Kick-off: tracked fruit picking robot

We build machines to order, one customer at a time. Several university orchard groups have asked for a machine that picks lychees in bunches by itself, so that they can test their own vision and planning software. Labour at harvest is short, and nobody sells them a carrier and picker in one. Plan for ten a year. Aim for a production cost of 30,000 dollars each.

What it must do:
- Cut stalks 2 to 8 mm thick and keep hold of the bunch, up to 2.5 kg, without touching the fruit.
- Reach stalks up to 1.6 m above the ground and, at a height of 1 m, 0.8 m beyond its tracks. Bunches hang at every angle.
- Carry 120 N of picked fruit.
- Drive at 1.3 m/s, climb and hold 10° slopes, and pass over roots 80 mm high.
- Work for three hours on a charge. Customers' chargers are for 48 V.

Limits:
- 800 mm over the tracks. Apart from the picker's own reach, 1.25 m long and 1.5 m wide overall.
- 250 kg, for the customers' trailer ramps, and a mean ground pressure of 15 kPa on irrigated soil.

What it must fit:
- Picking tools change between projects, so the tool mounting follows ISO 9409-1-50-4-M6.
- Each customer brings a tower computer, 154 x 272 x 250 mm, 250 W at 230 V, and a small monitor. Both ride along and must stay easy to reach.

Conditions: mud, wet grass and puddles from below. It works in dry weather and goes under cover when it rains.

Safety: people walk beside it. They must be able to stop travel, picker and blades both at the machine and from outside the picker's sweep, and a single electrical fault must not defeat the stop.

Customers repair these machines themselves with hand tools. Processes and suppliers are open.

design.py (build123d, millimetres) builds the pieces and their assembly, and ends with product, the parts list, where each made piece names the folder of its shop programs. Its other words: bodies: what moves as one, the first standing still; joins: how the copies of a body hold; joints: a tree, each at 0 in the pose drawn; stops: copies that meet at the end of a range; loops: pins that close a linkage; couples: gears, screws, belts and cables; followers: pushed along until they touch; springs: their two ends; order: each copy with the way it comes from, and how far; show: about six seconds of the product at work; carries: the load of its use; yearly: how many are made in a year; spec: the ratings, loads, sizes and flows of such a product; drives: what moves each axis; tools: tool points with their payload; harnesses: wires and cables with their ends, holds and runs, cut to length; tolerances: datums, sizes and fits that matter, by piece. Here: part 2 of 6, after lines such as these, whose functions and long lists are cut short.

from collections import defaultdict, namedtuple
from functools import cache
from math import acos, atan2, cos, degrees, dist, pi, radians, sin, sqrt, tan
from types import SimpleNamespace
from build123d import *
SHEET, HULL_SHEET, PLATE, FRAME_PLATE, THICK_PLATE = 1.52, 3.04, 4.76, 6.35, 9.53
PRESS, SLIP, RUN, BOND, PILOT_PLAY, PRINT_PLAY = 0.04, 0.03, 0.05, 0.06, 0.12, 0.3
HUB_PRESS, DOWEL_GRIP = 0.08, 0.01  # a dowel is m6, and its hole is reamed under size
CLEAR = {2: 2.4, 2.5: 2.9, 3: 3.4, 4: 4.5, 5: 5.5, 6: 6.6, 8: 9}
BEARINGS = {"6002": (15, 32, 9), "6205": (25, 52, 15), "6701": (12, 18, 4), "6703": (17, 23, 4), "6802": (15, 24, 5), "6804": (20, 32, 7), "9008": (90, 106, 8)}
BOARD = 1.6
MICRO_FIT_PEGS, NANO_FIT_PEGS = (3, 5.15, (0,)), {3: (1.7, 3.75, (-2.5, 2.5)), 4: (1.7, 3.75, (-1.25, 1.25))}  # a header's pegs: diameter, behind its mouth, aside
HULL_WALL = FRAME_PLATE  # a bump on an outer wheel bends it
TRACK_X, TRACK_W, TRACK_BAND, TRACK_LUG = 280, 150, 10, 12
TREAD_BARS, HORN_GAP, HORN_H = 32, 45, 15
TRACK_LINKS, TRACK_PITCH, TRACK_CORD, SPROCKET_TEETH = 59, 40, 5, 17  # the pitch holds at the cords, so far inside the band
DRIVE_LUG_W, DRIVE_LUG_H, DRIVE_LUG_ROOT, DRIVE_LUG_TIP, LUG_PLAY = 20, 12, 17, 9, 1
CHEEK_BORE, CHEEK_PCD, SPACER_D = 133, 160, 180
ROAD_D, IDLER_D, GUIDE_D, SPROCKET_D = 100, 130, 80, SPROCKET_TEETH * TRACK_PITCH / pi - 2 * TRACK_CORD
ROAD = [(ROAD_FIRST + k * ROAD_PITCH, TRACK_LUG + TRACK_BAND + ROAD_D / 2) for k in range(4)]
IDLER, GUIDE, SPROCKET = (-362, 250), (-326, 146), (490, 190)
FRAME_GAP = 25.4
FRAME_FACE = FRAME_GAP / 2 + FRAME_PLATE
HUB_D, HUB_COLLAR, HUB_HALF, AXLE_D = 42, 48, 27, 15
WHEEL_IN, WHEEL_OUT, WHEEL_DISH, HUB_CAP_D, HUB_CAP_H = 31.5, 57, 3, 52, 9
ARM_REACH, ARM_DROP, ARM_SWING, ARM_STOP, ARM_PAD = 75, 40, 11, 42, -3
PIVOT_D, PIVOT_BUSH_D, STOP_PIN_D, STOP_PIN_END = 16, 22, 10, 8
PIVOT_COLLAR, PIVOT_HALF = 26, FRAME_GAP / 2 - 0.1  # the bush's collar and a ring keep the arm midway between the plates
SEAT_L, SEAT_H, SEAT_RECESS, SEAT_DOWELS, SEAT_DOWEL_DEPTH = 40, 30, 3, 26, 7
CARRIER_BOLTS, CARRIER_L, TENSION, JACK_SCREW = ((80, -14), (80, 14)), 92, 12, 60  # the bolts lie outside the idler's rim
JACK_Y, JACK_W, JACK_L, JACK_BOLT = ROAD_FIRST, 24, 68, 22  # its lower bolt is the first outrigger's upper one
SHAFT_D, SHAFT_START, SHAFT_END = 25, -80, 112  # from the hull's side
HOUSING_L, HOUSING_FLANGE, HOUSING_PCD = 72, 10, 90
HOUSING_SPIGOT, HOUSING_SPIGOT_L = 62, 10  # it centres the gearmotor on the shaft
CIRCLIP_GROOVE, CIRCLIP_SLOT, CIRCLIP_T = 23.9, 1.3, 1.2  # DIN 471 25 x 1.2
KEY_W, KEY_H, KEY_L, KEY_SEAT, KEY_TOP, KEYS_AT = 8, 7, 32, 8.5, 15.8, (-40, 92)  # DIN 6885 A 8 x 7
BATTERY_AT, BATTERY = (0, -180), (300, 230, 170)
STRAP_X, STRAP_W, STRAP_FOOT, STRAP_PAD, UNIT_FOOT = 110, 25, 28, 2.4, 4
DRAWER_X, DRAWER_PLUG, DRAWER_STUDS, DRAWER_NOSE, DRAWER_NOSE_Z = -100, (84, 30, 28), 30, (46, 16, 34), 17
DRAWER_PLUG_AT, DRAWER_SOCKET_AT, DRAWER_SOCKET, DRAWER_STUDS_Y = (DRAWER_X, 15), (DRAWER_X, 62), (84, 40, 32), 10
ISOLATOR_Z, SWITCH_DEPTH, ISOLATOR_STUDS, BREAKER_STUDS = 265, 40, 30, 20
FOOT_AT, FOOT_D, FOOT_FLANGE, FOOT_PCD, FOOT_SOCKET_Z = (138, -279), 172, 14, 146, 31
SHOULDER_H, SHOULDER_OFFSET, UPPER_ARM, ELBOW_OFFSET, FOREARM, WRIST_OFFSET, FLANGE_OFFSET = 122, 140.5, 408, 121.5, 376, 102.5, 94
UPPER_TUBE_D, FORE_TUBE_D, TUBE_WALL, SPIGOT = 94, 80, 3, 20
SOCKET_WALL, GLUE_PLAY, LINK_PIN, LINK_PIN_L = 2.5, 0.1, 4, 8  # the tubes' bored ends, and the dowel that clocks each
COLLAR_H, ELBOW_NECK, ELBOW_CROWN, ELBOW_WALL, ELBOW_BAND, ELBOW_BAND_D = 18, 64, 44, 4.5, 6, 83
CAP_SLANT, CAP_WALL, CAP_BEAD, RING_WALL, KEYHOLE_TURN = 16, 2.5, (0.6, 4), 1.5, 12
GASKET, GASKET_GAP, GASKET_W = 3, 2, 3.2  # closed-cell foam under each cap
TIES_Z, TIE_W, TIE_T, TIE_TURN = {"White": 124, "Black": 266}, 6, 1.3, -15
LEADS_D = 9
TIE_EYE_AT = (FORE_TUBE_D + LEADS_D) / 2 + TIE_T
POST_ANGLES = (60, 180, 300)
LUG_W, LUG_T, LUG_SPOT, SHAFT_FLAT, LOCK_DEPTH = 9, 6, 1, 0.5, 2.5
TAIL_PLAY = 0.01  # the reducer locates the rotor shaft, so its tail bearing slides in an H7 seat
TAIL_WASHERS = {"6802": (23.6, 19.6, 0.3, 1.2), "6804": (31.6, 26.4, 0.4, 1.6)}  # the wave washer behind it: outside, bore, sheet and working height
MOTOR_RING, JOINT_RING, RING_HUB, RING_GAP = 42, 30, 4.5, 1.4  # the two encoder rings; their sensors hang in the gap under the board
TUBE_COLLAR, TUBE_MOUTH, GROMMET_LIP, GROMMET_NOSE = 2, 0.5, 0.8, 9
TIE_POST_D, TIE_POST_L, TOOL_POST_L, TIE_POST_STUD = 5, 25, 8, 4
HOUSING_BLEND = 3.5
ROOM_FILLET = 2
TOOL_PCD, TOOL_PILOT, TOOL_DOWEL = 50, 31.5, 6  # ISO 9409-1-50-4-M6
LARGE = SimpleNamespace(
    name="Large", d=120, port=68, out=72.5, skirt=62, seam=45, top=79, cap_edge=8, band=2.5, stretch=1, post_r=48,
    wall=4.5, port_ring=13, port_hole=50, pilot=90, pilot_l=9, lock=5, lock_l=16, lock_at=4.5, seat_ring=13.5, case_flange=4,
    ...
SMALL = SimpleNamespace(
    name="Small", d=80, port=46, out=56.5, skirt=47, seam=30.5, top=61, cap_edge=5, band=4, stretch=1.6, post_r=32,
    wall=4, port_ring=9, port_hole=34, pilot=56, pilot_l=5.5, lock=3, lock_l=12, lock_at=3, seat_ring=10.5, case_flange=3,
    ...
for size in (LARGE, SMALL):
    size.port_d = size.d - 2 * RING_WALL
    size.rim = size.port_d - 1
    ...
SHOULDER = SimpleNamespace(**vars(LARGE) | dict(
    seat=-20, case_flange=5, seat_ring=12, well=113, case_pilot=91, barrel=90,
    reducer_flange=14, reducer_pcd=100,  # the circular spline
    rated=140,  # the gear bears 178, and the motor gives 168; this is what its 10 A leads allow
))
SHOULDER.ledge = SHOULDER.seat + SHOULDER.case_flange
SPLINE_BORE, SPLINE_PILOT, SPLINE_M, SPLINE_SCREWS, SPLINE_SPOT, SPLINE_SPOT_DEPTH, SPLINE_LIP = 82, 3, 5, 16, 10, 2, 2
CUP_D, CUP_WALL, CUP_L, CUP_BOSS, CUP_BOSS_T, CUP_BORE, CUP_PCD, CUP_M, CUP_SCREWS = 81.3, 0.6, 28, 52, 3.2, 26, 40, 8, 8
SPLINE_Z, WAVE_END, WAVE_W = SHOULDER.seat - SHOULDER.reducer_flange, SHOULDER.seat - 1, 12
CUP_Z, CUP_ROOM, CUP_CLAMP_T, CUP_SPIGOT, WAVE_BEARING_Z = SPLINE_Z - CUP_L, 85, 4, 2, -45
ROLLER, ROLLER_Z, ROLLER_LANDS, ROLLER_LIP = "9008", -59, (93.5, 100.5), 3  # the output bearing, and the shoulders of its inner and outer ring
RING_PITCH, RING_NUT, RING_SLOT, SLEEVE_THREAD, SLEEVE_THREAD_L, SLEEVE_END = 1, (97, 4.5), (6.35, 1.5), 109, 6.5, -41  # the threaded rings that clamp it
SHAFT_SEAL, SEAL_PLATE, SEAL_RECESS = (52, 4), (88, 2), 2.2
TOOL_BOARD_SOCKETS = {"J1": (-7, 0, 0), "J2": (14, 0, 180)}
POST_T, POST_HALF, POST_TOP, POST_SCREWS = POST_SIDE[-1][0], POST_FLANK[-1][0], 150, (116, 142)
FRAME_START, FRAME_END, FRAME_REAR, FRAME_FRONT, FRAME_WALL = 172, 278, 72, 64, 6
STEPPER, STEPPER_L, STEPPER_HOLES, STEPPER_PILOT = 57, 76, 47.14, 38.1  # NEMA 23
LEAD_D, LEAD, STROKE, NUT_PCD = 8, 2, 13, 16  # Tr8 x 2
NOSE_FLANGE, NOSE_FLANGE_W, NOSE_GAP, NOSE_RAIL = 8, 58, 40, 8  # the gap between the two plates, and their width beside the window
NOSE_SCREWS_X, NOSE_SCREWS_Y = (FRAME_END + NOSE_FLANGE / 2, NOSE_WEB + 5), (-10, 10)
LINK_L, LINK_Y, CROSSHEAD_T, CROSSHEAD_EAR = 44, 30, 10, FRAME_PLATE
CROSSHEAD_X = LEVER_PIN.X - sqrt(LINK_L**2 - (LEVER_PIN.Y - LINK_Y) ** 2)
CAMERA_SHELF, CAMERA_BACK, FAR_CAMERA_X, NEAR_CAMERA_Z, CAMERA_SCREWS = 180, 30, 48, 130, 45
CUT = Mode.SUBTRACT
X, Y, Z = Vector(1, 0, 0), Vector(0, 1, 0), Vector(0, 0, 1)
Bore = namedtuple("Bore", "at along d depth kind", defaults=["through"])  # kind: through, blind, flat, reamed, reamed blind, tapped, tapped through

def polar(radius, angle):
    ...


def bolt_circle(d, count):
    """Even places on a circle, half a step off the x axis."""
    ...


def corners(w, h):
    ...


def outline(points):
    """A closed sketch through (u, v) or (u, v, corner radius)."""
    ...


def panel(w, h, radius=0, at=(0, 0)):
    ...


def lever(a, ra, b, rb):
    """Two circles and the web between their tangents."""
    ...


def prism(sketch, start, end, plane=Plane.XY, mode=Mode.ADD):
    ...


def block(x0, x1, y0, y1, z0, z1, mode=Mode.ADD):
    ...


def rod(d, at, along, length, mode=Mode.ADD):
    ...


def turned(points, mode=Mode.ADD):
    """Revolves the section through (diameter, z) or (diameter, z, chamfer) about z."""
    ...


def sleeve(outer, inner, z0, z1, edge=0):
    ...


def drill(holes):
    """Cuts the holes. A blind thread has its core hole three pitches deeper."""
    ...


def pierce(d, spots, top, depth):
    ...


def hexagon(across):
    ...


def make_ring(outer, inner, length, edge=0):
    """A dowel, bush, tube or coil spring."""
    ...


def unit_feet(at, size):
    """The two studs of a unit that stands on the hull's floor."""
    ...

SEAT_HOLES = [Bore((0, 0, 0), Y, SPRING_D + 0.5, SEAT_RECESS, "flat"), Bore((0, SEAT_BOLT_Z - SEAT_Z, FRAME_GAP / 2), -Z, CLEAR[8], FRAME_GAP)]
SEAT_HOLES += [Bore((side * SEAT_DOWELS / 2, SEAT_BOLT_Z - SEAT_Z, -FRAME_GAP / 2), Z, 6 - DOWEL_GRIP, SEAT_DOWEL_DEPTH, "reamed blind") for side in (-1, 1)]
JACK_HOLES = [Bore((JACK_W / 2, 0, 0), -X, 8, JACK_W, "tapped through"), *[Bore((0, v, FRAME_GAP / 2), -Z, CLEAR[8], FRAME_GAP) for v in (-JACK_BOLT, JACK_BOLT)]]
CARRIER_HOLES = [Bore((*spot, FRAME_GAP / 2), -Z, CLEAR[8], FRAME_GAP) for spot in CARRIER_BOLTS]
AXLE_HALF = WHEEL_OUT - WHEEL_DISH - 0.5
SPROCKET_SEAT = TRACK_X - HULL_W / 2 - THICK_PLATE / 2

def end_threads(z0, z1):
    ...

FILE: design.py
def make_swing_arm():
    hub, half = (ARM_REACH, -ARM_DROP), THICK_PLATE / 2
    ends = [polar(ARM_STOP, angle) for angle in (89.5, 90.5 - ARM_SWING)]
    with BuildPart() as arm:
        prism(lever((0, 0), 20, hub, 29), -half, half)
        prism(lever((0, 0), 19, polar(ARM_STOP, 90 - ARM_SWING / 2), 17), -half, half)
        block(ARM_REACH - 13, ARM_REACH + 13, -ARM_DROP, ARM_PAD, -half, half)
        prism(panel(10, 20, 3, (ARM_REACH, ARM_PAD)), -half, half)  # the spring's spigot
        prism(lever(ends[0], STOP_PIN_D / 2 + 0.4, ends[1], STOP_PIN_D / 2 + 0.4), -half, half, mode=CUT)
        pierce(PIVOT_BUSH_D, [(0, 0)], half, THICK_PLATE)
        pierce(HUB_D, [hub], half, THICK_PLATE)
    return arm.part


def make_pivot_bush():
    half, seat, collar = PIVOT_HALF, PIVOT_BUSH_D + PRESS, PIVOT_COLLAR
    with BuildPart() as bush:
        turned([(PIVOT_D, -half, 0.5), (seat, -half, 0.5), (seat, THICK_PLATE / 2), (collar, THICK_PLATE / 2), (collar, half, 0.5), (PIVOT_D, half, 0.5)])
    return bush.part


def make_pivot_ring():
    return make_ring(PIVOT_COLLAR, PIVOT_BUSH_D, PIVOT_HALF - THICK_PLATE / 2, 0.3)


def make_stop_pin():
    with BuildPart() as pin:
        sleeve(STOP_PIN_END - 0.1, 0, -FRAME_FACE, FRAME_FACE, 0.8)
        sleeve(STOP_PIN_D, 0, -FRAME_GAP / 2, FRAME_GAP / 2)
    return pin.part


def make_pivot_sleeve():
    return make_ring(PIVOT_D - PRESS - RUN, 8.5, FRAME_GAP, 0.4)


def make_spring_seat():
    with BuildPart() as seat:
        block(-SEAT_L / 2, SEAT_L / 2, 0, SEAT_H, -FRAME_GAP / 2, FRAME_GAP / 2)
        drill(SEAT_HOLES)
    return seat.part


def make_jack_block():
    with BuildPart() as jack:
        Box(JACK_W, JACK_L, FRAME_GAP)
        drill(JACK_HOLES)
    return jack.part


def make_idler_carrier():
    with BuildPart() as carrier:
        side = [(-31, 31, 24), (22, 31, 16), (42, 24, 12), (CARRIER_L, 24, 3)]
        prism(outline(side + [(u, -v, r) for u, v, r in side[::-1]]), -FRAME_GAP / 2, FRAME_GAP / 2)
        Hole(HUB_COLLAR / 2)
        drill(CARRIER_HOLES)
    return carrier.part


def tight_seat(bearing):
    """Diameter and depth of an N7 seat."""
    _, outside, width = BEARINGS[bearing]
    return outside - PRESS / (2 if outside > 30 else 4), width


def hub_body(outside, collar, z0, z1):
    seat, width = tight_seat("6002")
    inner = [(seat, HUB_HALF, 0.5), (seat, HUB_HALF - width), (seat - 4, HUB_HALF - width)]
    outer = [(outside, -HUB_HALF, 0.8), (outside, z0), (collar, z0, 0.5), (collar, z1, 0.5), (outside, z1), (outside, HUB_HALF, 0.8)]
    turned(outer + inner + [(p[0], -p[1], *p[2:]) for p in inner[::-1]])


def make_arm_hub():
    with BuildPart() as hub:
        hub_body(HUB_D + HUB_PRESS, HUB_COLLAR, THICK_PLATE / 2, THICK_PLATE / 2 + 4)
    return hub.part


def make_frame_hub():
    with BuildPart() as hub:
        hub_body(HUB_D, HUB_COLLAR + PRESS, -FRAME_GAP / 2, FRAME_GAP / 2)
    return hub.part


def make_axle():
    shoulder = HUB_HALF - BEARINGS["6002"][2]
    with BuildPart() as axle:
        sleeve(AXLE_D, 0, -AXLE_HALF, AXLE_HALF, 0.6)
        sleeve(AXLE_D + 3, 0, -shoulder, shoulder, 0.3)
        drill(end_threads(-AXLE_HALF, AXLE_HALF))
    return axle.part


def make_wheel(d):
    floor, bore = WHEEL_OUT - WHEEL_DISH, AXLE_D + SLIP
    with BuildPart() as wheel:
        turned([(bore, HUB_HALF, 0.4), (20, HUB_HALF), (20, WHEEL_IN), (d, WHEEL_IN, 2), (d, WHEEL_OUT, 2), (d - 16, WHEEL_OUT), (d - 22, floor), (bore, floor, 0.4)])
    return wheel.part


def make_hub_cap():
    with BuildPart() as cap:
        turned([(CLEAR[8], 0), (HUB_CAP_D, 0, 0.4), (HUB_CAP_D, HUB_CAP_H, 2), (18, HUB_CAP_H), (CLEAR[8], HUB_CAP_H - 4.5)])
    return cap.part


def make_bearing_housing():
    (seat, width), spigot = tight_seat("6205"), HOUSING_SPIGOT - SLIP
    with BuildPart() as housing:
        turned([(seat, 0, 0.3), (seat + 1, 0), (seat + 1, -HOUSING_SPIGOT_L), (spigot, -HOUSING_SPIGOT_L, 0.8), (spigot, 0), (108, 0, 0.5),
                (108, HOUSING_FLANGE, 0.5), (66, HOUSING_FLANGE, 1.5), (66, HOUSING_L, 1), (seat, HOUSING_L, 0.5),
                (seat, HOUSING_L - width), (seat - 6, HOUSING_L - width), (seat - 6, width), (seat, width)])
        drill(HOUSING_HOLES)
    return housing.part


HOUSING_HOLES = [Bore((*spot, 0), Z, CLEAR[8], HOUSING_FLANGE) for spot in bolt_circle(HOUSING_PCD, 4)]


def make_drive_shaft():
    width = BEARINGS["6205"][2]
    with BuildPart() as shaft:
        sleeve(SHAFT_D, 0, SHAFT_START, SHAFT_END - 0.5, 1)
        sleeve(SHAFT_D + 5, 0, width, HOUSING_L - width, 0.4)
        turned([(CIRCLIP_GROOVE, -CIRCLIP_SLOT), (SHAFT_D, -CIRCLIP_SLOT), (SHAFT_D, 0), (CIRCLIP_GROOVE, 0)], CUT)
        with BuildSketch(Plane.YZ.offset(KEY_SEAT)):
            with Locations(*[(0, z) for z in KEYS_AT]):
                SlotOverall(KEY_L, KEY_W, rotation=90)
        extrude(amount=KEY_H, mode=CUT)
        drill(end_threads(SHAFT_START, SHAFT_END - 0.5)[1:])
    return shaft.part


def make_circlip():
    with BuildPart() as clip:
        with BuildSketch():
            with Locations((0, 0.6)):
                Circle(CIRCLIP_GROOVE / 2 + 2.4)
            with Locations((-4, -13.2), (4, -13.2)):
                Circle(2.6)
                Circle(1, mode=CUT)
            Circle(CIRCLIP_GROOVE / 2, mode=CUT)
            Rectangle(4, SHAFT_D, align=(Align.CENTER, Align.MAX), mode=CUT)
        extrude(amount=CIRCLIP_T)
    return clip.part


def make_sprocket_hub():
    bore = SHAFT_D + SLIP
    with BuildPart() as hub:
        turned([(bore, HOUSING_L, 0.5), (33, HOUSING_L), (33, HOUSING_L + 3), (84, HOUSING_L + 10), (84, SPROCKET_SEAT, 0.5), (44, SPROCKET_SEAT), (44, SHAFT_END, 0.8), (bore, SHAFT_END, 0.5)])
        block(0, KEY_TOP, -KEY_W / 2, KEY_W / 2, HOUSING_L, SHAFT_END, CUT)
        drill(SPROCKET_THREADS)
    return hub.part


SPROCKET_THREADS = [Bore((*spot, SPROCKET_SEAT), -Z, 6, 17, "tapped through") for spot in bolt_circle(68, 6)]


def drive_lug(play=0):
    """Section of a drive lug, with x outward from the band's inside; with play, the sprocket's notch for it."""
    root, tip, high = DRIVE_LUG_ROOT / 2 + play, DRIVE_LUG_TIP / 2 + play, DRIVE_LUG_H + play
    return outline([(3, -root), (3, root), (0, root), (-high, tip, 2), (-high, -tip, 2), (0, -root)])


def make_sprocket():
    notch = drive_lug(LUG_PLAY)
    with BuildPart() as sprocket:
        with BuildSketch():
            Circle(SPROCKET_D / 2)
            Circle(22.1, mode=CUT)
            with PolarLocations(SPROCKET_D / 2, SPROCKET_TEETH):
                add(notch, mode=CUT)
            with PolarLocations(60, 6):
                Circle(15, mode=CUT)
        extrude(amount=THICK_PLATE)
        pierce(7, [hole.at[:2] for hole in SPROCKET_THREADS] + bolt_circle(CHEEK_PCD, 6), THICK_PLATE, THICK_PLATE)
    return sprocket.part


def make_sprocket_ring(outside, t):
    """A cheek, which carries the band and runs inside the guide horns, or the spacer under it."""
    with BuildPart() as ring:
        sleeve(outside, CHEEK_BORE, 0, t)
        pierce(7, bolt_circle(CHEEK_PCD, 6), t, t)
    return ring.part


def track_path():
    """Each wheel that the track wraps: centre, radius, and the directions in which the track meets and leaves it."""
    wheels = [(SPROCKET, SPROCKET_D / 2), (IDLER, IDLER_D / 2), (GUIDE, GUIDE_D / 2), (ROAD[0], ROAD_D / 2), (ROAD[-1], ROAD_D / 2)]
    leave = [degrees(atan2(b[1] - a[1], b[0] - a[0]) - acos((ra - rb) / dist(a, b))) for (a, ra), (b, rb) in zip(wheels, wheels[1:] + wheels[:1])]
    return [(Vector(centre), radius, leave[k - 1], leave[k - 1] + (leave[k] - leave[k - 1]) % 360) for k, (centre, radius) in enumerate(wheels)]


def track_loop(offset):
    with BuildSketch(mode=Mode.PRIVATE) as loop:
        with BuildLine():
            arcs = [CenterArc(centre, radius + offset, meet, leave - meet) for centre, radius, meet, leave in track_path()]
            for before, after in zip(arcs, arcs[1:] + arcs[:1]):
                Line(before @ 1, after @ 0)
        make_face()
    return loop.sketch


def track_stations(count):
    """Places on the track's inside at even steps along its cords, x pointing outward, the first in a notch of the sprocket."""
    cord = track_loop(TRACK_CORD).wire()
    first = cord.param_at_point((SPROCKET[0] + SPROCKET_D / 2 + TRACK_CORD, SPROCKET[1], 0))
    sense = cord.tangent_at(first).Y
    return [Plane(cord @ u, (cord % u).cross(Z) * sense, Z).location * Pos(-TRACK_CORD, 0) for u in ((first + k / count) % 1 for k in range(count))]


def make_track():
    half, crown, root = TRACK_W / 2, TRACK_BAND + TRACK_LUG, TRACK_BAND - 3
    tread = track_stations(2 * TREAD_BARS)
    with BuildPart() as inner:  # drive lug between two guide horns
        prism(drive_lug(), -DRIVE_LUG_W / 2, DRIVE_LUG_W / 2)
        for z in (-HORN_GAP / 2 - 7.5, HORN_GAP / 2):
            prism(outline([(3, -10), (3, 10), (-HORN_H, 4), (-HORN_H, -4)]), z, z + 7.5)
    with BuildPart() as bar:  # it falls away at both ends, and has a step in the middle
        prism(outline([(root, -8), (crown, -4), (crown, 4), (root, 8)]), -half, half)
        prism(outline([(root, -15), (crown, -11), (crown, 0), (root, 0)]), -14, 14)
        for side in (-1, 1):
            prism(outline([(TRACK_BAND + 2, side * half), (crown, side * (half - 22)), (crown, side * half)]), -8, 8, Plane.XZ, CUT)
    with BuildPart() as blocks:  # they slant toward each other
        for side in (-1, 1):
            prism(outline([(v, side * z) for v, z in ((-12, 28), (0, 30), (12, 54), (10, 63), (0, 60), (-13, 37))]), root - 1, crown - 1, Plane.YZ)
    with BuildPart() as track:
        prism(track_loop(TRACK_BAND), -half, half)
        prism(track_loop(0), -half, half, mode=CUT)
        for feature, places in ((inner, track_stations(TRACK_LINKS)), (bar, tread[::2]), (blocks, tread[1::2])):
            with Locations(*places):
                add(feature.part)
    return track.part


# ---------------------------------------------------------------- Bought units in the hull


def make_gearmotor_case():
    with BuildPart() as case:
        prism(panel(110, 110, 14), -85, -15)
        rod(108, (0, 0, -15), Z, 15 - HULL_WALL)
        prism(panel(80, 80, 10, (0, -55)), -190, -55, Plane.YZ)
        prism(panel(74, 74, 14, (0, -55)), -235, -190, Plane.YZ)  # brake and encoder
        rod(40.4, (0, 0, -85), Z, 85, CUT)
        rod(HOUSING_SPIGOT, (0, 0, 0), -Z, HOUSING_SPIGOT_L + 0.5, CUT)
        rod(60.4, (0, 0, -60.1), Z, 10.2, CUT)
        pierce(8, bolt_circle(HOUSING_PCD, 4), -HULL_WALL, 18)
    return case.part


def make_gearmotor_output():
    with BuildPart() as output:
        sleeve(40, SHAFT_D + SLIP, -85, -HULL_WALL - 1, 0.5)
        sleeve(60, 39, -60, -50)
        block(0, KEY_TOP, -KEY_W / 2, KEY_W / 2, -85, 0, CUT)
    return output.part


BATTERY_STUDS = {"plus": (35, 130), "minus": (-65, 130)}  # (x, z) on its far face, where they pass nothing as the drawer slides


def make_battery():
    with BuildPart() as battery:
        prism(panel(*BATTERY[:2]), 0, BATTERY[2])
        fillet(battery.edges(), 5)
        for x in (-STRAP_X, STRAP_X):  # ribs beside each strap
            for side in (-1, 1):
                block(x + side * (STRAP_W + 0.4) / 2, x + side * (STRAP_W / 2 + 4), -60, 60, BATTERY[2], BATTERY[2] + 4)
        for x, z in BATTERY_STUDS.values():
            rod(18, (x, BATTERY[1] / 2, z), Y, 4)
            rod(6, (x, BATTERY[1] / 2, z), Y, 16)
    return battery.part


def floor_unit(size, studs=0, studs_y=0):
    """A body on a foot plate, with two studs that far apart."""
    w, d, h = size
    prism(panel(w, d, 4), 0, UNIT_FOOT)
    prism(panel(w - 24, d, 4), UNIT_FOOT, h)
    pierce(CLEAR[4], unit_feet((0, 0), size), UNIT_FOOT, UNIT_FOOT)
    for side in (-1, 1) if studs else ():
        rod(6, (side * studs / 2, studs_y, h), Z, 12)


def make_floor_unit(*sizes):
    """Track drive, contactor, precharge unit or fuse holder. The drive is cooled through the hull's floor."""
    with BuildPart() as unit:
        floor_unit(*sizes)
    return unit.part


def make_drawer_plug():
    w, h, long = DRAWER_NOSE
    with BuildPart() as plug:
        floor_unit(DRAWER_PLUG, DRAWER_STUDS)
        prism(panel(w, h, 5, (0, DRAWER_NOSE_Z - HULL_SHEET)), -DRAWER_PLUG[1] / 2 - long, 0, Plane.XZ)
        chamfer(plug.faces().sort_by(Axis.Y)[-1].edges(), 3)
    return plug.part


def make_drawer_socket():
    w, h, _ = DRAWER_NOSE
    with BuildPart() as socket:
        floor_unit(DRAWER_SOCKET, DRAWER_STUDS, DRAWER_STUDS_Y)
        prism(panel(w + 1, h + 1, 5.5, (0, DRAWER_NOSE_Z)), -4, DRAWER_SOCKET[1] / 2, Plane.XZ, CUT)
    return socket.part


def make_isolator():
    with BuildPart() as switch:
        prism(panel(56, 56, 8), -SWITCH_DEPTH, 0)
        rod(22, (0, 0, 0), Z, 16)
        block(-10, 10, -3, 3, 16, 40)
        for side in (-1, 1):
            rod(6, (side * ISOLATOR_STUDS / 2, 0, -SWITCH_DEPTH), -Z, 12)
    return switch.part


def make_breaker():
    with BuildPart() as breaker:
        prism(panel(36, 22, 3), -SWITCH_DEPTH, 0)
        turned([(0, 0), (12, 0), (12, 10), (7, 10), (7, 16, 1), (0, 16)])
        for side in (-1, 1):
            rod(5, (side * BREAKER_STUDS / 2, 0, -SWITCH_DEPTH), -Z, 10)
    return breaker.part


# ---------------------------------------------------------------- Joint module

PORT = Plane((0, 0, 0), Y, X)


def coupling_threads(s, face):
    """The screw ring that an output flange or a collar is drawn onto; face looks outward."""
    return [Bore(face.from_local_coords(spot), -face.z_dir, s.m, s.coupling_screw - s.flange + 1, "tapped") for spot in bolt_circle(s.keyhole_pcd, s.n)]


def lock_thread(s, face, way, outside):
    """After the twist a set screw goes through here into the pilot: it fixes the joint's zero, and the keyholes can't work back."""
    return Bore(face.origin - face.z_dir * s.lock_at + way * outside / 2, -way, s.lock, (outside - s.pilot) / 2 + 0.5, "tapped through")


def lock_hole(s, way):
    return Bore(way * s.pilot / 2 - Z * s.lock_at, -way, s.lock + 0.1, LOCK_DEPTH, "blind")


def port_lock(s):
    return lock_thread(s, PORT.offset(s.port), Z, s.port_d + HOUSING_BLEND)


def lug_holes(s):
    """The spot faces and the threads of the board's posts."""
    return [Bore((*spot, s.post_foot + LUG_SPOT), -Z, 7, LUG_SPOT, "flat") for spot in posts(s)], [Bore((*spot, s.post_foot), -Z, 3, LUG_T, "tapped through") for spot in posts(s)]


def posts(s):
    return [polar(s.post_r, angle) for angle in POST_ANGLES]


SPLINE_SPOTS = bolt_circle(SHOULDER.reducer_pcd, SPLINE_SCREWS)
BENCH_SPOTS = [spot for spot in SPLINE_SPOTS if min(dist(spot, post) for post in posts(SHOULDER)) < 1.5 * LUG_W]  # under the lugs: these screws close the cartridge on the bench
SEAT_SPOTS = [spot for spot in SPLINE_SPOTS if spot not in BENCH_SPOTS]


def seat_holes(s):
    """Threads for the reducer's screws; the shoulder's screws come through the seat from behind."""
    if s is SHOULDER:
        return [*[Bore((*spot, s.ledge), Z, CLEAR[SPLINE_M], s.seat_ring) for spot in SEAT_SPOTS], *[Bore((*spot, s.ledge), Z, SPLINE_SPOT, SPLINE_M + 1, "flat") for spot in BENCH_SPOTS]]
    return [Bore((*spot, s.ledge), Z, s.m, s.reducer_screw - s.reducer_flange - s.case_flange + 1, "tapped") for spot in bolt_circle(s.reducer_pcd, s.n)]


def seat_spot_faces(s):
    return [Bore((*spot, s.ledge + s.seat_ring + ROOM_FILLET), -Z, SPLINE_SPOT, ROOM_FILLET + SPLINE_SPOT_DEPTH, "flat") for spot in SEAT_SPOTS if s is SHOULDER]

def seam(s):
    return Plane.XY.offset(s.seam).rotated((0, -CAP_SLANT, 0))


def housing_room(s, less=0):
    """The cored room above the reducer's seat; its core is less across."""
    floor, radius = s.ledge + s.seat_ring, (s.d - less) / 2 - s.wall
    with BuildPart() as room:
        rod(s.port_d - 2 * s.wall, (0, 0, 0), X, s.port - s.port_ring)
        split(bisect_by=Plane.XY.offset(floor), keep=Keep.TOP)
        revolve(Plane.XZ * outline([(0, floor), (radius, floor, ROOM_FILLET), (radius, s.top), (0, s.top)]), Axis.Z)
        rod(s.port_hole, (0, 0, 0), X, s.port)
        if s is SHOULDER:  # its seat runs on across the side port
            split(bisect_by=Plane.XY.offset(floor), keep=Keep.TOP)
        for angle in POST_ANGLES:
            prism(lever(polar(s.post_r, angle), LUG_W / 2, polar(s.d / 2 + 6, angle), LUG_W), s.post_foot - LUG_T, s.post_foot + LUG_SPOT, mode=CUT)
    return room.part


def make_joint_housing(s):
    room = housing_room(s)
    with BuildPart() as housing:
        sleeve(s.d, 0, -s.out, s.top)
        rod(s.port_d, (0, 0, 0), X, s.port)
        fillet(housing.edges().filter_by(GeomType.BSPLINE), HOUSING_BLEND)
        split(bisect_by=seam(s), keep=Keep.BOTTOM)
        split(bisect_by=Plane.XY.offset(3 - s.skirt), keep=Keep.TOP)
        sleeve(s.port_d, 0, -s.skirt, 3 - s.skirt)
        add(room, mode=CUT)
        rod(s.well, (0, 0, s.ledge), -Z, s.skirt, CUT)
        rod(s.case_pilot, (0, 0, s.ledge), Z, s.seat_ring, CUT)
        rod(s.pilot, (s.port, 0, 0), -X, s.pilot_depth, CUT)
        drill([*seat_holes(s), *seat_spot_faces(s), *coupling_threads(s, PORT.offset(s.port)), port_lock(s), *sum(lug_holes(s), [])])
    return housing.part


def make_joint_cap(s):
    """Its screws lie in notches that drain to the side."""
    inner, roof, rim = s.d / 2 - CAP_WALL, s.top - CAP_WALL, seam(s).offset(GASKET_GAP)
    with BuildPart() as bead:
        sleeve(s.d + 2 * CAP_BEAD[0], 2 * inner, 0, s.top)
        split(bisect_by=rim.offset(CAP_BEAD[1]), keep=Keep.BOTTOM)
    with BuildPart() as cap:
        revolve(Plane.XZ * outline([(inner, 0), (s.d, 0), (s.d, s.top), (0, s.top), (0, roof), (inner, roof, s.cap_edge - CAP_WALL)]), Axis.Z)
        for angle in POST_ANGLES:
            ends = polar(s.post_r, angle), polar(s.d / 2 + 5, angle)
            prism(lever(ends[0], 5.5, ends[1], 5.5), s.cap_seat, s.top)
            prism(lever(ends[0], 3.5, ends[1], 3.5), s.cap_seat + 3, s.top, mode=CUT)
        revolve(Plane.XZ * outline([(0, 0), (s.d / 2, 0), (s.d / 2, s.top, s.cap_edge), (0, s.top)]), Axis.Z, mode=Mode.INTERSECT)
        add(bead.part)
        split(bisect_by=rim, keep=Keep.TOP)
        pierce(CLEAR[3], posts(s), s.top, s.top - s.cap_seat)
    return cap.part


def make_cap_gasket(s):
    wide = s.d - 1
    with BuildPart() as gasket:
        with BuildSketch():
            SlotOverall(wide / cos(radians(CAP_SLANT)), wide)
            offset(amount=-GASKET_W, mode=CUT)
        extrude(amount=GASKET)
    return gasket.part


def make_sliding_ring(s):
    with BuildPart() as ring:
        sleeve(s.d, s.port_d, s.band + 0.4, s.gap)
        block(0, s.d, -0.3, 0.3, 0, s.gap, CUT)  # slit, so that it opens over the coupling
    return ring.part


def make_band(s):
    return make_ring(s.d, s.rim - s.stretch, s.band)


def case_holes(s):
    deep = s.case_end - s.bearing_z
    m, spots = (SPLINE_M, SPLINE_SPOTS) if s is SHOULDER else (s.m, bolt_circle(s.reducer_pcd, s.n))
    return [
        *[Bore((*spot, s.seat), Z, CLEAR[m], s.case_flange) for spot in spots],
        *[Bore((*spot, s.case_end), -Z, 3, deep, "tapped through") for spot in brake_screws(s)],
        Bore((0, -s.lead_r, s.case_end), -Z, s.lead_hole, deep + 2, "blind"),
        Bore((s.tie_r, 0, s.case_end), -Z, 3, TIE_POST_STUD + 1, "tapped"),
    ]


def brake_screws(s):
    return [polar(s.brake_pcd / 2, angle + 60) for angle in POST_ANGLES]


def case_tail(s):
    """The motor case's section from its barrel, round the tail bearing, to the stator's shoulder."""
    _, outside, width = BEARINGS[s.bearing]
    seat, lip = outside + TAIL_PLAY, s.bearing_z + width + TAIL_WASHERS[s.bearing][3]
    neck, roof = [], (s.stator - 3, s.bearing_z)
    if s.barrel > s.case_d:  # it narrows behind the windings, to pass the housing's lugs
        neck, roof = [(s.barrel, s.bearing_z - 3.5), (s.case_d, s.bearing_z + 3)], (*roof, 3)
    return [*neck, (s.case_d, s.case_end, 0.5), (seat - 3, s.case_end), (seat - 3, lip), (seat, lip), (seat, s.bearing_z, 0.4),
            roof, (s.stator - 3, s.stack_z + s.stack), (s.stator + BOND, s.stack_z + s.stack)]


def make_motor_case(s):
    pilot, floor = s.case_pilot - PILOT_PLAY, s.seat + s.body_depth + 1
    with BuildPart() as case:
        turned([(s.body + SLIP, s.seat, 0.5), (s.reducer_d, s.seat, 0.3), (s.reducer_d, s.ledge, 0.3), (pilot, s.ledge), (pilot, floor + 2.5), (s.barrel, floor + 3.5),
                *case_tail(s), (s.stator + BOND, floor, 0.5), (s.body + SLIP, floor)])
        drill(case_holes(s))
    return case.part


def shaft_holes(s):
    return [Bore((*spot, s.input_end), Z, CLEAR[s.input_m], s.shoulder - s.input_end) for spot in bolt_circle(s.input_pcd, 4)]


def make_rotor_shaft(s):
    tail, seat, end = BEARINGS[s.bearing][0], s.rotor_bore - BOND, s.input_end - 3
    collar, (nest, width), z = max(s.input_d + 4, s.rotor_bore + 3), tight_seat(s.tube_bearing), s.tube_bearing_z
    with BuildPart() as shaft:
        turned([(s.input_d + SLIP, end, 0.3), (collar, end, 0.3), (collar, s.stack_z - 2, 0.3), (seat, s.stack_z - 2), (seat, s.shoulder, 0.3), (tail + 2, s.shoulder),
                (tail + 2, s.bearing_z), (tail, s.bearing_z), (tail, s.shaft_end, 0.3), (s.shaft_bore, s.shaft_end), (s.shaft_bore, z + width + 1),
                (nest - 1.6, z + width + 1), (nest - 1.6, z + width), (nest, z + width), (nest, z - 0.5), (nest + 0.2, z - 1),  # seat of the cable tube's bearing
                (nest + 0.2, s.input_end), (s.input_d + SLIP, s.input_end)])
        block(-tail, SHAFT_FLAT - tail / 2, -tail, tail, s.case_end, s.shaft_end, CUT)  # the flat drives the brake disc, and takes the encoder ring's screw
        drill(shaft_holes(s))
    return shaft.part


def keyhole_angles(s):
    """Where each screw sits, and where its head comes through."""
    return [((k + 0.5) * 360 / s.n, (k + 0.5) * 360 / s.n + KEYHOLE_TURN) for k in range(s.n)]


def keyholes(s):
    with BuildSketch(mode=Mode.PRIVATE) as sketch:
        for home, entry in keyhole_angles(s):
            SlotArc(Edge.make_circle(s.keyhole_pcd / 2, start_angle=home, end_angle=entry), CLEAR[s.m])
            with Locations(polar(s.keyhole_pcd / 2, entry)):
                Circle(s.keyhole / 2)
    return sketch.sketch


def flange_holes(s):
    return [Bore((*spot, 0), Z, CLEAR[s.out_m], s.flange) for spot in bolt_circle(s.out_pcd, s.out_n)]


def make_output_flange(s):
    rim, pilot, boss = s.rim, s.pilot - PILOT_PLAY, s.boss - SLIP
    with BuildPart() as disc:
        turned([(s.tube_seat, 0, 0.3), (s.pilot - 10, 0), (s.pilot - 10, -s.pilot_l), (pilot, -s.pilot_l, 0.6), (pilot, 0), (rim, 0, 0.3), (rim, s.flange, 0.3), (boss, s.flange),
                (boss, s.flange + 2.5, 0.4), (s.tube_seat, s.flange + 2.5, 0.3)])
        prism(keyholes(s), 0, s.flange, mode=CUT)
        drill([*flange_holes(s), lock_hole(s, X)])
    return disc.part


def make_cable_tube(s):
    """Bonded into the output flange up to its collar; its journal slides into a bearing in the rotor shaft, and is bonded there too. Both mouths are eased for the wires."""
    journal, _, width = BEARINGS[s.tube_bearing]
    seat, seat_end, journal_end, end = s.tube_seat - SLIP, s.flange + 3, s.out + s.tube_bearing_z + width, s.out + s.board_z - 2
    with BuildPart() as tube:
        turned([(s.tube_bore, -TUBE_COLLAR, 3 * TUBE_MOUTH), (s.tube_seat + 2, -TUBE_COLLAR, 0.3), (s.tube_seat + 2, 0), (seat, 0), (seat, seat_end), (journal - SLIP, seat_end + 1),
                (journal - SLIP, journal_end), (s.tube, journal_end + 1), (s.tube, end), (s.tube_bore, end, TUBE_MOUTH)])
    return tube.part


def make_grommet(hole, bore):
    """Its nose grips the bundle inside the turning tube's mouth, and its flare leads it to the plug."""
    lip, nose, top = hole + 2, bore + 3, BOARD + GROMMET_LIP
    with BuildPart() as grommet:
        turned([(bore, -GROMMET_NOSE), (nose, -GROMMET_NOSE, 0.5), (nose, -4), (hole - 2, -2), (lip, -GROMMET_LIP), (lip, 0), (hole, 0), (hole, BOARD), (lip, BOARD), (lip, top),
                (hole - 1, top), (bore + 1.5, -1), (bore, -4)])
    return grommet.part


def make_tie_post(length):
    with BuildPart() as post:
        rod(3, (0, 0, 0), -Z, TIE_POST_STUD)
        sleeve(TIE_POST_D, 0, 0, length - 2)
        prism(hexagon(5.5), length - 2, length)
    return post.part


def peg_holes(mouth, pegs):
    (x, y, angle), (d, behind, aside) = mouth, pegs
    pierce(d, [tuple(Vector(x, y) + Vector(-behind, v).rotate(Axis.Z, angle))[:2] for v in aside], BOARD, BOARD)


def make_drive_board(s):
    with BuildPart() as board:
        sleeve(s.board_d, s.board_hole, 0, BOARD)
        prism(panel(30, 16, 2, (s.case_d / 2 + 12, 0)), 0, BOARD, mode=CUT)  # way to the side port
        prism(panel(12, 30, 2, (0, -s.brake_d / 2 - 14)), 0, BOARD, mode=CUT)  # way for the motor and brake leads
        pierce(3.2, posts(s), BOARD, BOARD)
        for ref, pegs in s.pegs.items():
            peg_holes(s.sockets[ref], pegs)
    return board.part


def make_reducer_housing(s):
    race, front, rim, rear = s.out_d + 0.6, s.out_face + 1, s.seat - s.reducer_flange, s.seat + s.body_depth
    with BuildPart() as housing:
        turned([(race, front), (s.body, front, 0.6), (s.body, rim), (s.reducer_d, rim), (s.reducer_d, s.seat), (s.body, s.seat), (s.body, rear, 0.6),
                (s.hollow + 5, rear), (s.hollow + 5, s.seat - 2), (race, s.seat - 2)])
        pierce(CLEAR[s.m], bolt_circle(s.reducer_pcd, s.n), s.seat, s.reducer_flange)
    return housing.part


def make_reducer_output(s):
    with BuildPart() as output:
        sleeve(s.out_d, s.hollow + 5, s.out_face, s.seat - 2.3, 0.5)
        rod(s.boss, (0, 0, s.out_face), Z, 3, CUT)
        pierce(s.out_m, bolt_circle(s.out_pcd, s.out_n), s.out_face + 8, 8)
    return output.part


def make_reducer_input(s):
    with BuildPart() as shaft:
        sleeve(s.hollow + 4.4, s.hollow, s.out_face + 3.5, s.input_end)
        sleeve(s.input_d, s.hollow, s.input_end - 5.6, s.input_end, 0.4)
        pierce(s.input_m, bolt_circle(s.input_pcd, 4), s.input_end, 5.6)
    return shaft.part


def make_stator(s):
    with BuildPart() as stator:
        sleeve(s.stator - 5, s.stator_bore + 2.6, -s.winding, s.stack + s.winding, 1.2)
        with Locations((0, 0, s.stack / 2)), PolarLocations(s.stator / 2 - 5, 18):  # gaps between the coils
            Box(12, 1, s.stack + 2 * s.winding, mode=CUT)
        sleeve(s.stator, s.stator_bore, 0, s.stack)
    return stator.part


def make_rotor(s):
    with BuildPart() as rotor:
        sleeve(s.stator_bore - 1.2, s.rotor_bore, -2, s.stack + 2, 0.3)
        with Locations((0, 0, s.stack / 2)), PolarLocations(s.stator_bore / 2, 20):  # gaps between the magnets
            Box(5, 0.5, s.stack + 4, mode=CUT)
    return rotor.part


def make_brake_body(s):
    with BuildPart() as brake:
        sleeve(s.brake_d, BEARINGS[s.bearing][0] + 5, 0, s.brake_h, 0.4)
        rod(s.brake_pcd - 5, (0, 0, 1.5), Z, 2.4, CUT)
        pierce(CLEAR[3], brake_screws(s), s.brake_h, s.brake_h)
        pierce(6, brake_screws(s), s.brake_h, 3.5)
    return brake.part


def make_brake_disc(s):
    bore = BEARINGS[s.bearing][0] + SLIP
    with BuildPart() as disc:
        sleeve(bore + 4, bore, 0.5, s.brake_h - 1)
        sleeve(s.brake_pcd - 6, bore, 1.7, 3.7)
        block(-bore / 2 - 0.5, SHAFT_FLAT - bore / 2, -3.5, 3.5, 0.5, s.brake_h - 1)
    return disc.part


def ring_screw(outside, bore):
    return Bore((-outside / 2, 0, RING_HUB / 2), X, 3, (outside - bore) / 2 + 0.3, "tapped through")


def make_motor_ring(s):
    """A cup with fine poles on its rim; the joint ring's screw is reached through its wall."""
    bore, top = BEARINGS[s.bearing][0] + SLIP, s.board_z - RING_GAP - s.shaft_end + RING_HUB
    with BuildPart() as ring:
        turned([(bore, 0, 0.3), (MOTOR_RING, 0), (MOTOR_RING, top), (MOTOR_RING - 6, top), (MOTOR_RING - 6, RING_HUB), (bore, RING_HUB)])
        drill([ring_screw(MOTOR_RING, bore), Bore((-MOTOR_RING / 2, 0, 1.5 * RING_HUB + 0.5), X, 4, 4)])
    return ring.part


def make_joint_ring(s):
    with BuildPart() as ring:
        sleeve(JOINT_RING, s.tube + SLIP, 0, s.board_z - RING_GAP - s.shaft_end - 0.5, 0.3)
        drill([ring_screw(JOINT_RING, s.tube)])
    return ring.part


# ---------------------------------------------------------------- The shoulder's gear

CUP_SPOTS, CUP_FLOOR = bolt_circle(CUP_PCD, CUP_SCREWS), CUP_Z + CUP_BOSS_T
HUB_FRONT, HUB_FLOOR = -TUBE_COLLAR - 1, SHOULDER.out + CUP_Z  # from the output flange's coupling face
CUP_THREADS = [Bore((*spot, HUB_FRONT), Z, CUP_M, HUB_FLOOR - HUB_FRONT, "tapped through") for spot in CUP_SPOTS]
CUP_CLAMP_HOLES = [Bore((*spot, CUP_FLOOR), Z, CLEAR[CUP_M], CUP_CLAMP_T) for spot in CUP_SPOTS]
SPLINE_THREADS = [Bore((*spot, SPLINE_Z), -Z, SPLINE_M, 7.5, "tapped") for spot in SPLINE_SPOTS]
ROLLER_BORE, ROLLER_D, ROLLER_W = BEARINGS[ROLLER]
ROLLER_END = ROLLER_Z + ROLLER_W
HUB_NECK = (ROLLER_BORE, SHOULDER.flange, SHOULDER.out + ROLLER_Z - ROLLER_LIP)  # room for the coupling screws' spanner
HUB_END, HUB_THREAD_L = SHOULDER.out + ROLLER_END + RING_NUT[1], RING_NUT[1] + RING_PITCH
CARRIER_THREAD = (SLEEVE_END - SLEEVE_THREAD_L + 0.5, SLEEVE_END + 0.5)


def make_circular_spline():
    s = SHOULDER
    with BuildPart() as spline:
        sleeve(s.reducer_d, SPLINE_BORE, SPLINE_Z, s.seat, 0.4)
        sleeve(s.body, SPLINE_BORE, SPLINE_Z - SPLINE_PILOT, s.seat, 0.4)
        pierce(CLEAR[SPLINE_M], SPLINE_SPOTS, s.seat, s.reducer_flange)
    return spline.part


def make_flexspline():
    inner, diaphragm = CUP_D - 2 * CUP_WALL, CUP_FLOOR - CUP_WALL
    with BuildPart() as cup:
        turned([(CUP_BORE, CUP_Z), (CUP_BOSS, CUP_Z), (CUP_BOSS, diaphragm), (CUP_D, diaphragm), (CUP_D, WAVE_END), (inner, WAVE_END), (inner, CUP_FLOOR), (CUP_BORE, CUP_FLOOR, 0.3)])
        pierce(CLEAR[CUP_M], CUP_SPOTS, CUP_FLOOR, CUP_BOSS_T)
    return cup.part


def make_wave_generator():
    """The cam with its thin bearing, drawn round, on a solid hub for the rotor shaft, the seal and the front bearing."""
    s, cam, front = SHOULDER, CUP_D - 2 * CUP_WALL - 0.4, WAVE_BEARING_Z
    _, outside, width = BEARINGS[s.bearing]
    with BuildPart() as wave:
        turned([(outside + SLIP, front, 0.5), (s.input_d, front, 0.5), (s.input_d, WAVE_END - WAVE_W), (cam, WAVE_END - WAVE_W, 0.8), (cam, WAVE_END, 0.3), (s.input_d, WAVE_END),
                (s.input_d, s.input_end, 1), (s.hollow, s.input_end), (s.hollow, front + width + 1), (outside - 3, front + width + 1), (outside - 3, front + width), (outside + SLIP, front + width)])
        pierce(s.input_m, bolt_circle(s.input_pcd, 4), s.input_end, 5.6)
    return wave.part


def make_shoulder_case():
    """Its lip centres it on the circular spline."""
    s = SHOULDER
    rim, pilot, floor = s.well - 0.4, s.case_pilot - PILOT_PLAY, s.seat + SEAL_RECESS
    with BuildPart() as case:
        turned([(SEAL_PLATE[0] + BOND, s.seat, 0.4), (s.reducer_d + SLIP, s.seat), (s.reducer_d + SLIP, s.seat - SPLINE_LIP, 0.4), (rim, s.seat - SPLINE_LIP), (rim, s.ledge, 0.5), (pilot, s.ledge),
                (pilot, s.ledge + 8), (s.barrel, s.ledge + 9), *case_tail(s), (s.stator + BOND, floor, 0.5), (SEAL_PLATE[0] + BOND, floor)])
        drill(case_holes(s))
    return case.part


def make_seal_plate():
    """It keeps the gear's grease from motor and brake."""
    (seal, width), (outside, t) = SHAFT_SEAL, SEAL_PLATE
    with BuildPart() as plate:
        turned([(seal, 0, 0.5), (outside, 0), (outside, t, 0.3), (seal + 6, t), (seal + 6, width, 0.3), (seal, width)])
    return plate.part


def make_shaft_seal():
    """Drawn free: its rim is pressed into the plate, and its lip bears on the wave generator's hub."""
    (seat, width), shaft = SHAFT_SEAL, SHOULDER.input_d
    with BuildPart() as seal:
        turned([(shaft + 1, 0), (seat + 0.2, 0), (seat + 0.2, width, 0.4), (shaft + 1.5, width), (shaft - 0.6, 0.8)])
    return seal.part


def make_shoulder_flange():
    """Its hub stands round the flexspline, and carries the output bearing's inner ring."""
    s, (neck, _, land), seat = SHOULDER, HUB_NECK, SHOULDER.out + ROLLER_Z
    pilot, recess, collar = s.pilot - PILOT_PLAY, HUB_FLOOR - CUP_SPIGOT - 0.5, s.tube_seat + 6
    with BuildPart() as disc:
        turned([(s.tube_seat, 0, 0.3), (collar, 0), (collar, HUB_FRONT, 1), (s.pilot - 10, HUB_FRONT), (s.pilot - 10, -s.pilot_l), (pilot, -s.pilot_l, 0.6), (pilot, 0), (s.rim, 0, 0.3), (s.rim, s.flange, 0.3),
                (neck, s.flange), (neck, land), (ROLLER_LANDS[0], land), (ROLLER_LANDS[0], seat), (ROLLER_BORE, seat), (ROLLER_BORE, HUB_END, 0.7),
                (CUP_ROOM, HUB_END, 0.3), (CUP_ROOM, HUB_FLOOR, 1), (CUP_BORE, HUB_FLOOR, 0.3), (CUP_BORE, recess), (s.tube_seat, recess, 0.3)])
        prism(keyholes(s), 0, s.flange, mode=CUT)
        drill([*CUP_THREADS, lock_hole(s, X)])
    return disc.part


def spanner_slots(d, z0, z1):
    for size in ((d + 2, RING_SLOT[0]), (RING_SLOT[0], d + 2)):
        prism(panel(*size), z0, z1, mode=CUT)


def make_bearing_nut():
    """Tightened on the inner ring with 120 N m, and set with thread locker."""
    outside, high = RING_NUT
    with BuildPart() as ring:
        turned([(ROLLER_BORE, 0), (ROLLER_LANDS[0], 0), (outside, 1), (outside, high, 0.3), (ROLLER_BORE, high)])
        spanner_slots(outside, high - RING_SLOT[1], high)
    return ring.part


def make_bearing_sleeve():
    """A union nut that draws the outer ring onto the spline carrier, with 120 N m and thread locker. No drive torque passes its thread."""
    outside, front, root = SHOULDER.well - 0.4, ROLLER_Z - ROLLER_LIP, SLEEVE_END - SLEEVE_THREAD_L
    seat, core, run_out = ROLLER_D + TAIL_PLAY, SLEEVE_THREAD - RING_PITCH, root - 1.5 * RING_PITCH
    with BuildPart() as ring:
        turned([(ROLLER_LANDS[1], front, 0.3), (outside, front, 0.3), (outside, SLEEVE_END, 0.5), (SLEEVE_THREAD, SLEEVE_END), (SLEEVE_THREAD, root), (core, root), (core, run_out),
                (seat, run_out, 0.4), (seat, ROLLER_Z), (ROLLER_LANDS[1], ROLLER_Z)])
        spanner_slots(outside, front, front + RING_SLOT[1])
    return ring.part


def make_spline_carrier():
    """Its spigot follows the output bearing into the sleeve's seat, and its bore centres the circular spline."""
    s, spigot, floor, collar = SHOULDER, ROLLER_D - SLIP, ROLLER_END + RING_NUT[1] + 1, CARRIER_THREAD[1] + 2 * RING_PITCH
    with BuildPart() as ring:
        turned([(ROLLER_LANDS[1], ROLLER_END), (spigot, ROLLER_END, 0.3), (spigot, CARRIER_THREAD[0]), (SLEEVE_THREAD, CARRIER_THREAD[0], 0.7), (SLEEVE_THREAD, collar), (s.reducer_d + 2, collar, 0.3),
                (s.reducer_d + 2, SPLINE_Z, 0.5), (s.body + SLIP, SPLINE_Z, 0.5), (s.body + SLIP, floor, 0.3), (ROLLER_LANDS[1], floor)])
        drill(SPLINE_THREADS)
    return ring.part


def make_cup_clamp():
    """It centres the flexspline on the output flange and spreads the screws' force. The wave generator's bearing sits on its nose, and the cable tube runs free in it."""
    s, top, front = SHOULDER, CUP_FLOOR + CUP_CLAMP_T, CUP_Z - CUP_SPIGOT
    (journal, _, width), bore = BEARINGS[s.bearing], BEARINGS[s.tube_bearing][0] + 0.5
    with BuildPart() as clamp:
        turned([(s.tube_seat + 1, front, 0.3), (CUP_BORE - SLIP, front, 0.4), (CUP_BORE - SLIP, CUP_FLOOR), (CUP_BOSS + 3, CUP_FLOOR, 1.5), (CUP_BOSS + 3, top, 0.3), (journal + 3, top),
                (journal + 3, WAVE_BEARING_Z), (journal - SLIP, WAVE_BEARING_Z), (journal - SLIP, WAVE_BEARING_Z + width, 0.4), (bore, WAVE_BEARING_Z + width), (bore, top), (s.tube_seat + 1, CUP_FLOOR)])
        drill(CUP_CLAMP_HOLES)
    return clamp.part


# ---------------------------------------------------------------- Links

FOOT_H = SHOULDER_H - LARGE.out
FOOT_HOLES = [
    *coupling_threads(LARGE, Plane.XY.offset(FOOT_H)),
    lock_thread(LARGE, Plane.XY.offset(FOOT_H), X, LARGE.d),
    *[Bore((*spot, FOOT_FLANGE), -Z, CLEAR[8], FOOT_FLANGE) for spot in bolt_circle(FOOT_PCD, 4)],
]
SOCKET_FACE, SOCKET_THREAD, PLUG_THREAD = 56, 20, 23  # M23 x 1 circular connectors, screwed in by M20 x 1.5
ELBOW_FACE = Plane((0, ELBOW_OFFSET - LARGE.out, 0), X, Y)
ELBOW_LOCK = lock_thread(LARGE, ELBOW_FACE, -Z, LARGE.port_d)
UPPER_SPIGOT, FORE_SPIGOT = (d - 2 * SOCKET_WALL - GLUE_PLAY for d in (UPPER_TUBE_D, FORE_TUBE_D))
UPPER_TUBE_L = UPPER_ARM - 2 * (LARGE.port + COLLAR_H)
FORE_END_H = SMALL.gap + 2
FORE_TUBE_L = FOREARM - SMALL.port - FORE_END_H - ELBOW_NECK
COLLAR_HOLES = [Bore((*spot, COLLAR_H), -Z, *hole) for hole in ((7.5, COLLAR_H - 8, "flat"), (CLEAR[4], COLLAR_H)) for spot in bolt_circle(LARGE.keyhole_pcd, LARGE.n)]
TOOL_END_H, TOOL_ROOM, TOOL_SOCKET_Z = FLANGE_OFFSET - SMALL.out, 24, 9
TOOL_END_HOLES = [
    *coupling_threads(SMALL, Plane((0, 0, 0), X, -Z)),
    lock_thread(SMALL, Plane((0, 0, 0), X, -Z), X, SMALL.d),
    *[Bore((*spot, TOOL_END_H), -Z, 6, 9.5, "tapped") for spot in bolt_circle(TOOL_PCD, 4)],
    Bore((TOOL_PCD / 2, 0, TOOL_END_H), -Z, TOOL_DOWEL, 7, "reamed blind"),
]
TOOL_SOCKET_HOLE, TOOL_SOCKET_PITCH = Bore((1 - SMALL.d / 2, 0, TOOL_SOCKET_Z), X, 8, 12, "tapped through"), 1  # M8 x 1 circular connector, IEC 61076-2-104
TOOL_SPOT_FACE = Bore((-SMALL.d / 2, 0, TOOL_SOCKET_Z), X, 12, 1, "flat")


def make_foot():
    bore = LARGE.pilot
    with BuildPart() as foot:
        turned([(bore + 30, 0), (FOOT_D, 0, 0.5), (FOOT_D, FOOT_FLANGE, 4), (LARGE.d, FOOT_FLANGE, 3), (LARGE.d, FOOT_H, 0.5), (bore, FOOT_H, 0.5), (bore, 6), (bore + 30, 6)])
        rod(26, (0, -SOCKET_FACE, FOOT_SOCKET_Z), -Y, 8, CUT)
        rod(SOCKET_THREAD, (0, -SOCKET_FACE, FOOT_SOCKET_Z), Y, 14, CUT)
        drill(FOOT_HOLES)
    return foot.part


def link_pin(d, z, way=Y):
    """The hole of the dowel that clocks a spigot in a tube of that diameter."""
    return Bore(way * d / 2 + Z * z, -way, LINK_PIN - DOWEL_GRIP, LINK_PIN_L, "reamed")


def tube_pins(d, length):
    return [link_pin(d, z) for z in (SPIGOT / 2, length - SPIGOT / 2)]


COLLAR_PINS = [lock_hole(LARGE, Y), link_pin(UPPER_TUBE_D, COLLAR_H + SPIGOT / 2)]
ELBOW_PINS = [ELBOW_LOCK, link_pin(FORE_TUBE_D, ELBOW_NECK + SPIGOT / 2)]
FORE_END_PINS = [lock_hole(SMALL, Y), link_pin(FORE_TUBE_D, FORE_END_H + SPIGOT / 2, -Y)]


def make_collar():
    s, bore = LARGE, LARGE.pilot - 10
    with BuildPart() as collar:
        turned([(bore, -s.pilot_l, 0.5), (s.pilot - PILOT_PLAY, -s.pilot_l, 0.6), (s.pilot - PILOT_PLAY, 0), (s.port_d, 0, 0.4), (s.port_d, COLLAR_H), (UPPER_SPIGOT, COLLAR_H),
                (UPPER_SPIGOT, COLLAR_H + SPIGOT, 1), (bore, COLLAR_H + SPIGOT, 0.5)])
        fillet(collar.edges().filter_by(GeomType.CIRCLE).group_by(SortBy.RADIUS)[-1].sort_by(Axis.Z)[-1], 10)
        drill(COLLAR_HOLES + COLLAR_PINS)
    return collar.part


def make_arm_tube(d, length):
    socket, bore = d - 2 * SOCKET_WALL, d - 2 * TUBE_WALL
    end = [(socket, 0, 0.4), (socket, SPIGOT + 1), (bore, SPIGOT + 1)]
    with BuildPart() as tube:
        turned([(d, length), (d, 0), *end, *[(p[0], length - p[1], *p[2:]) for p in end[::-1]]])
        drill(tube_pins(d, length))
    return tube.part


def elbow_body(wall, face):
    """A dome over the elbow's axis that runs out into the forearm, less a wall, up to y = face."""
    radius, rise, neck = LARGE.port_d / 2 - wall, 18, FORE_TUBE_D / 2 - 1.6 * wall
    with BuildPart() as body:
        with BuildSketch(Plane((0, 0, 0), -Z, X)):
            with BuildLine():
                crown = EllipticalCenterArc((0, rise), radius, rise + ELBOW_CROWN - wall, start_angle=270, arc_size=90)
                Polyline(crown @ 1, (radius, face), (0, face), crown @ 0)
            make_face()
        revolve(axis=Axis.Y)
        for z, wide, deep in ((5, 52 - wall, 41.5 - wall), (38, 45 - wall, 41 - wall), (ELBOW_NECK, neck, neck)):
            with BuildSketch(Plane.XY.offset(z)):
                Ellipse(wide, deep)
        loft()
    return body.part


def make_elbow_bend():
    face, spigot = ELBOW_FACE.origin.Y, FORE_SPIGOT
    outside, room = elbow_body(0, face), elbow_body(ELBOW_WALL, face - LARGE.port_ring)
    with BuildPart() as bend:
        add(outside)
        add(room, mode=CUT)
        sleeve(spigot, FORE_TUBE_D - 3.2 * ELBOW_WALL, ELBOW_NECK, ELBOW_NECK + SPIGOT)
        rod(LARGE.pilot, ELBOW_FACE.origin, -Y, LARGE.port_ring + 2, CUT)
        drill(coupling_threads(LARGE, ELBOW_FACE) + ELBOW_PINS)
    return bend.part


def make_forearm_end():
    s, spigot = SMALL, FORE_SPIGOT
    with BuildPart() as end:
        turned([(44, -s.pilot_l, 0.5), (s.pilot - PILOT_PLAY, -s.pilot_l, 0.6), (s.pilot - PILOT_PLAY, 0), (s.rim, 0, 0.3), (s.rim, s.flange), (56, s.flange), (56, s.gap - 3), (s.port_d, s.gap - 3),
                (s.port_d, s.gap), (FORE_TUBE_D, s.gap), (FORE_TUBE_D, FORE_END_H), (spigot, FORE_END_H), (spigot, FORE_END_H + SPIGOT, 1), (spigot - 6, FORE_END_H + SPIGOT, 0.5),
                (spigot - 6, FORE_END_H + 1), (44, FORE_END_H + 1, 0.5)])
        prism(keyholes(s), 0, s.flange, mode=CUT)
        drill(FORE_END_PINS)
    return end.part


def make_loop_tie():
    """One loop is drawn tight round the forearm, the other round the tool's leads."""
    with BuildPart() as tie:
        with BuildSketch():
            for x, d in ((0, FORE_TUBE_D), (TIE_EYE_AT, LEADS_D)):
                with Locations((x, 0)):
                    Circle(d / 2 + TIE_T)
                    Circle(d / 2, mode=CUT)
        extrude(amount=TIE_W / 2, both=True)
    return tie.part


def make_tool_end():
    s, top = SMALL, TOOL_END_H
    with BuildPart() as end:
        turned([(s.pilot, 0, 0.5), (s.d, 0, 0.5), (s.d, top - 6, 2), (63, top - 6), (63, top, 0.5), (TOOL_PILOT, top, 0.5), (TOOL_PILOT, top - 6), (0, top - 6), (0, TOOL_ROOM), (s.pilot, TOOL_ROOM)])
        drill([*TOOL_END_HOLES, TOOL_SOCKET_HOLE, *TOOL_BOARD_THREADS, TOOL_SPOT_FACE])
    return end.part


TOOL_BOARD_THREADS = [Bore((0, y, TOOL_ROOM), Z, 3, 6, "tapped") for y in (-20, 20)]


def make_tool_board():
    with BuildPart() as board:
        sleeve(50, 0, 0, BOARD)
        pierce(3.2, [hole.at[:2] for hole in TOOL_BOARD_THREADS], BOARD, BOARD)
        peg_holes(TOOL_BOARD_SOCKETS["J1"], NANO_FIT_PEGS[4])
    return board.part


def make_socket(thread, length, coupling):
    """A round panel socket that screws in up to its collar."""
    with BuildPart() as socket:
        turned([(0, -length), (thread, -length), (thread, 0), (coupling + 2.5, 0), (coupling + 2.5, 6, 0.5), (coupling, 6), (coupling, 12), (0, 12)])
    return socket.part


def make_plug(angled):
    with BuildPart() as plug:
        turned([(PLUG_THREAD, 6), (28, 6, 1), (28, 24, 1), (23, 24), (23, 34), (26, 34, 1), (26, 52, 1), (20, 52), (20, 72, 2), (0, 72), (0, 12), (PLUG_THREAD, 12)])
        with Locations((0, 0, 15)), PolarLocations(14, 18):
            Box(1.2, 2, 14, mode=CUT)
        if angled:
            rod(26, (0, 0, 50), Z, 38)
            rod(20, (0, 0, 75), X, 32)
    return plug.part


# ---------------------------------------------------------------- Clamp and cutter

ACROSS = Plane((0, 0, 0), X, -Y)  # sketches in (x, z)
FRAME_SCREWS = corners(FRAME_REAR - 8, FRAME_REAR - 20)
SWITCH_REACH = 8.5  # from its screws to the tip of the pressed plunger
SWITCH_SCREWS = [(CROSSHEAD_X - CROSSHEAD_T / 2 - SWITCH_REACH, z) for z in (-4.75, 4.75)]
POST_HOLES = [Bore((0, 0, z), X, CLEAR[4], CAMERA_BACK) for z in POST_SCREWS]
POST_SCREW_SEAT, POST_NUT_SEAT, POST_NUT = CAMERA_BACK - 4.5, 7, 7.4  # the nuts lie in six-sided pockets in the post's back
PLATE_THREADS = [[Bore((x, y, side * NOSE_GAP / 2), -Z * side, 4, 8.5, "tapped") for side in (-1, 1) for y in NOSE_SCREWS_Y] for x in NOSE_SCREWS_X]
NOSE_PLATE_HOLES = [Bore((x, y, PLATE), -Z, CLEAR[4], PLATE) for x in NOSE_SCREWS_X for y in NOSE_SCREWS_Y]
NOSE_FLANGE_HOLES = [
    *[Bore((FRAME_END + NOSE_FLANGE, y, z), -X, CLEAR[4], NOSE_FLANGE) for y, z in corners(STEPPER_HOLES, STEPPER_HOLES)],
    Bore((FRAME_END + NOSE_FLANGE, 0, 0), -X, CLEAR[LEAD_D], NOSE_FLANGE),
]
NOSE_FLANGE_THREADS = [*PLATE_THREADS[0], *[Bore((x, NOSE_FLANGE_W / 2, z), -Y, 2, 5, "tapped") for x, z in SWITCH_SCREWS]]
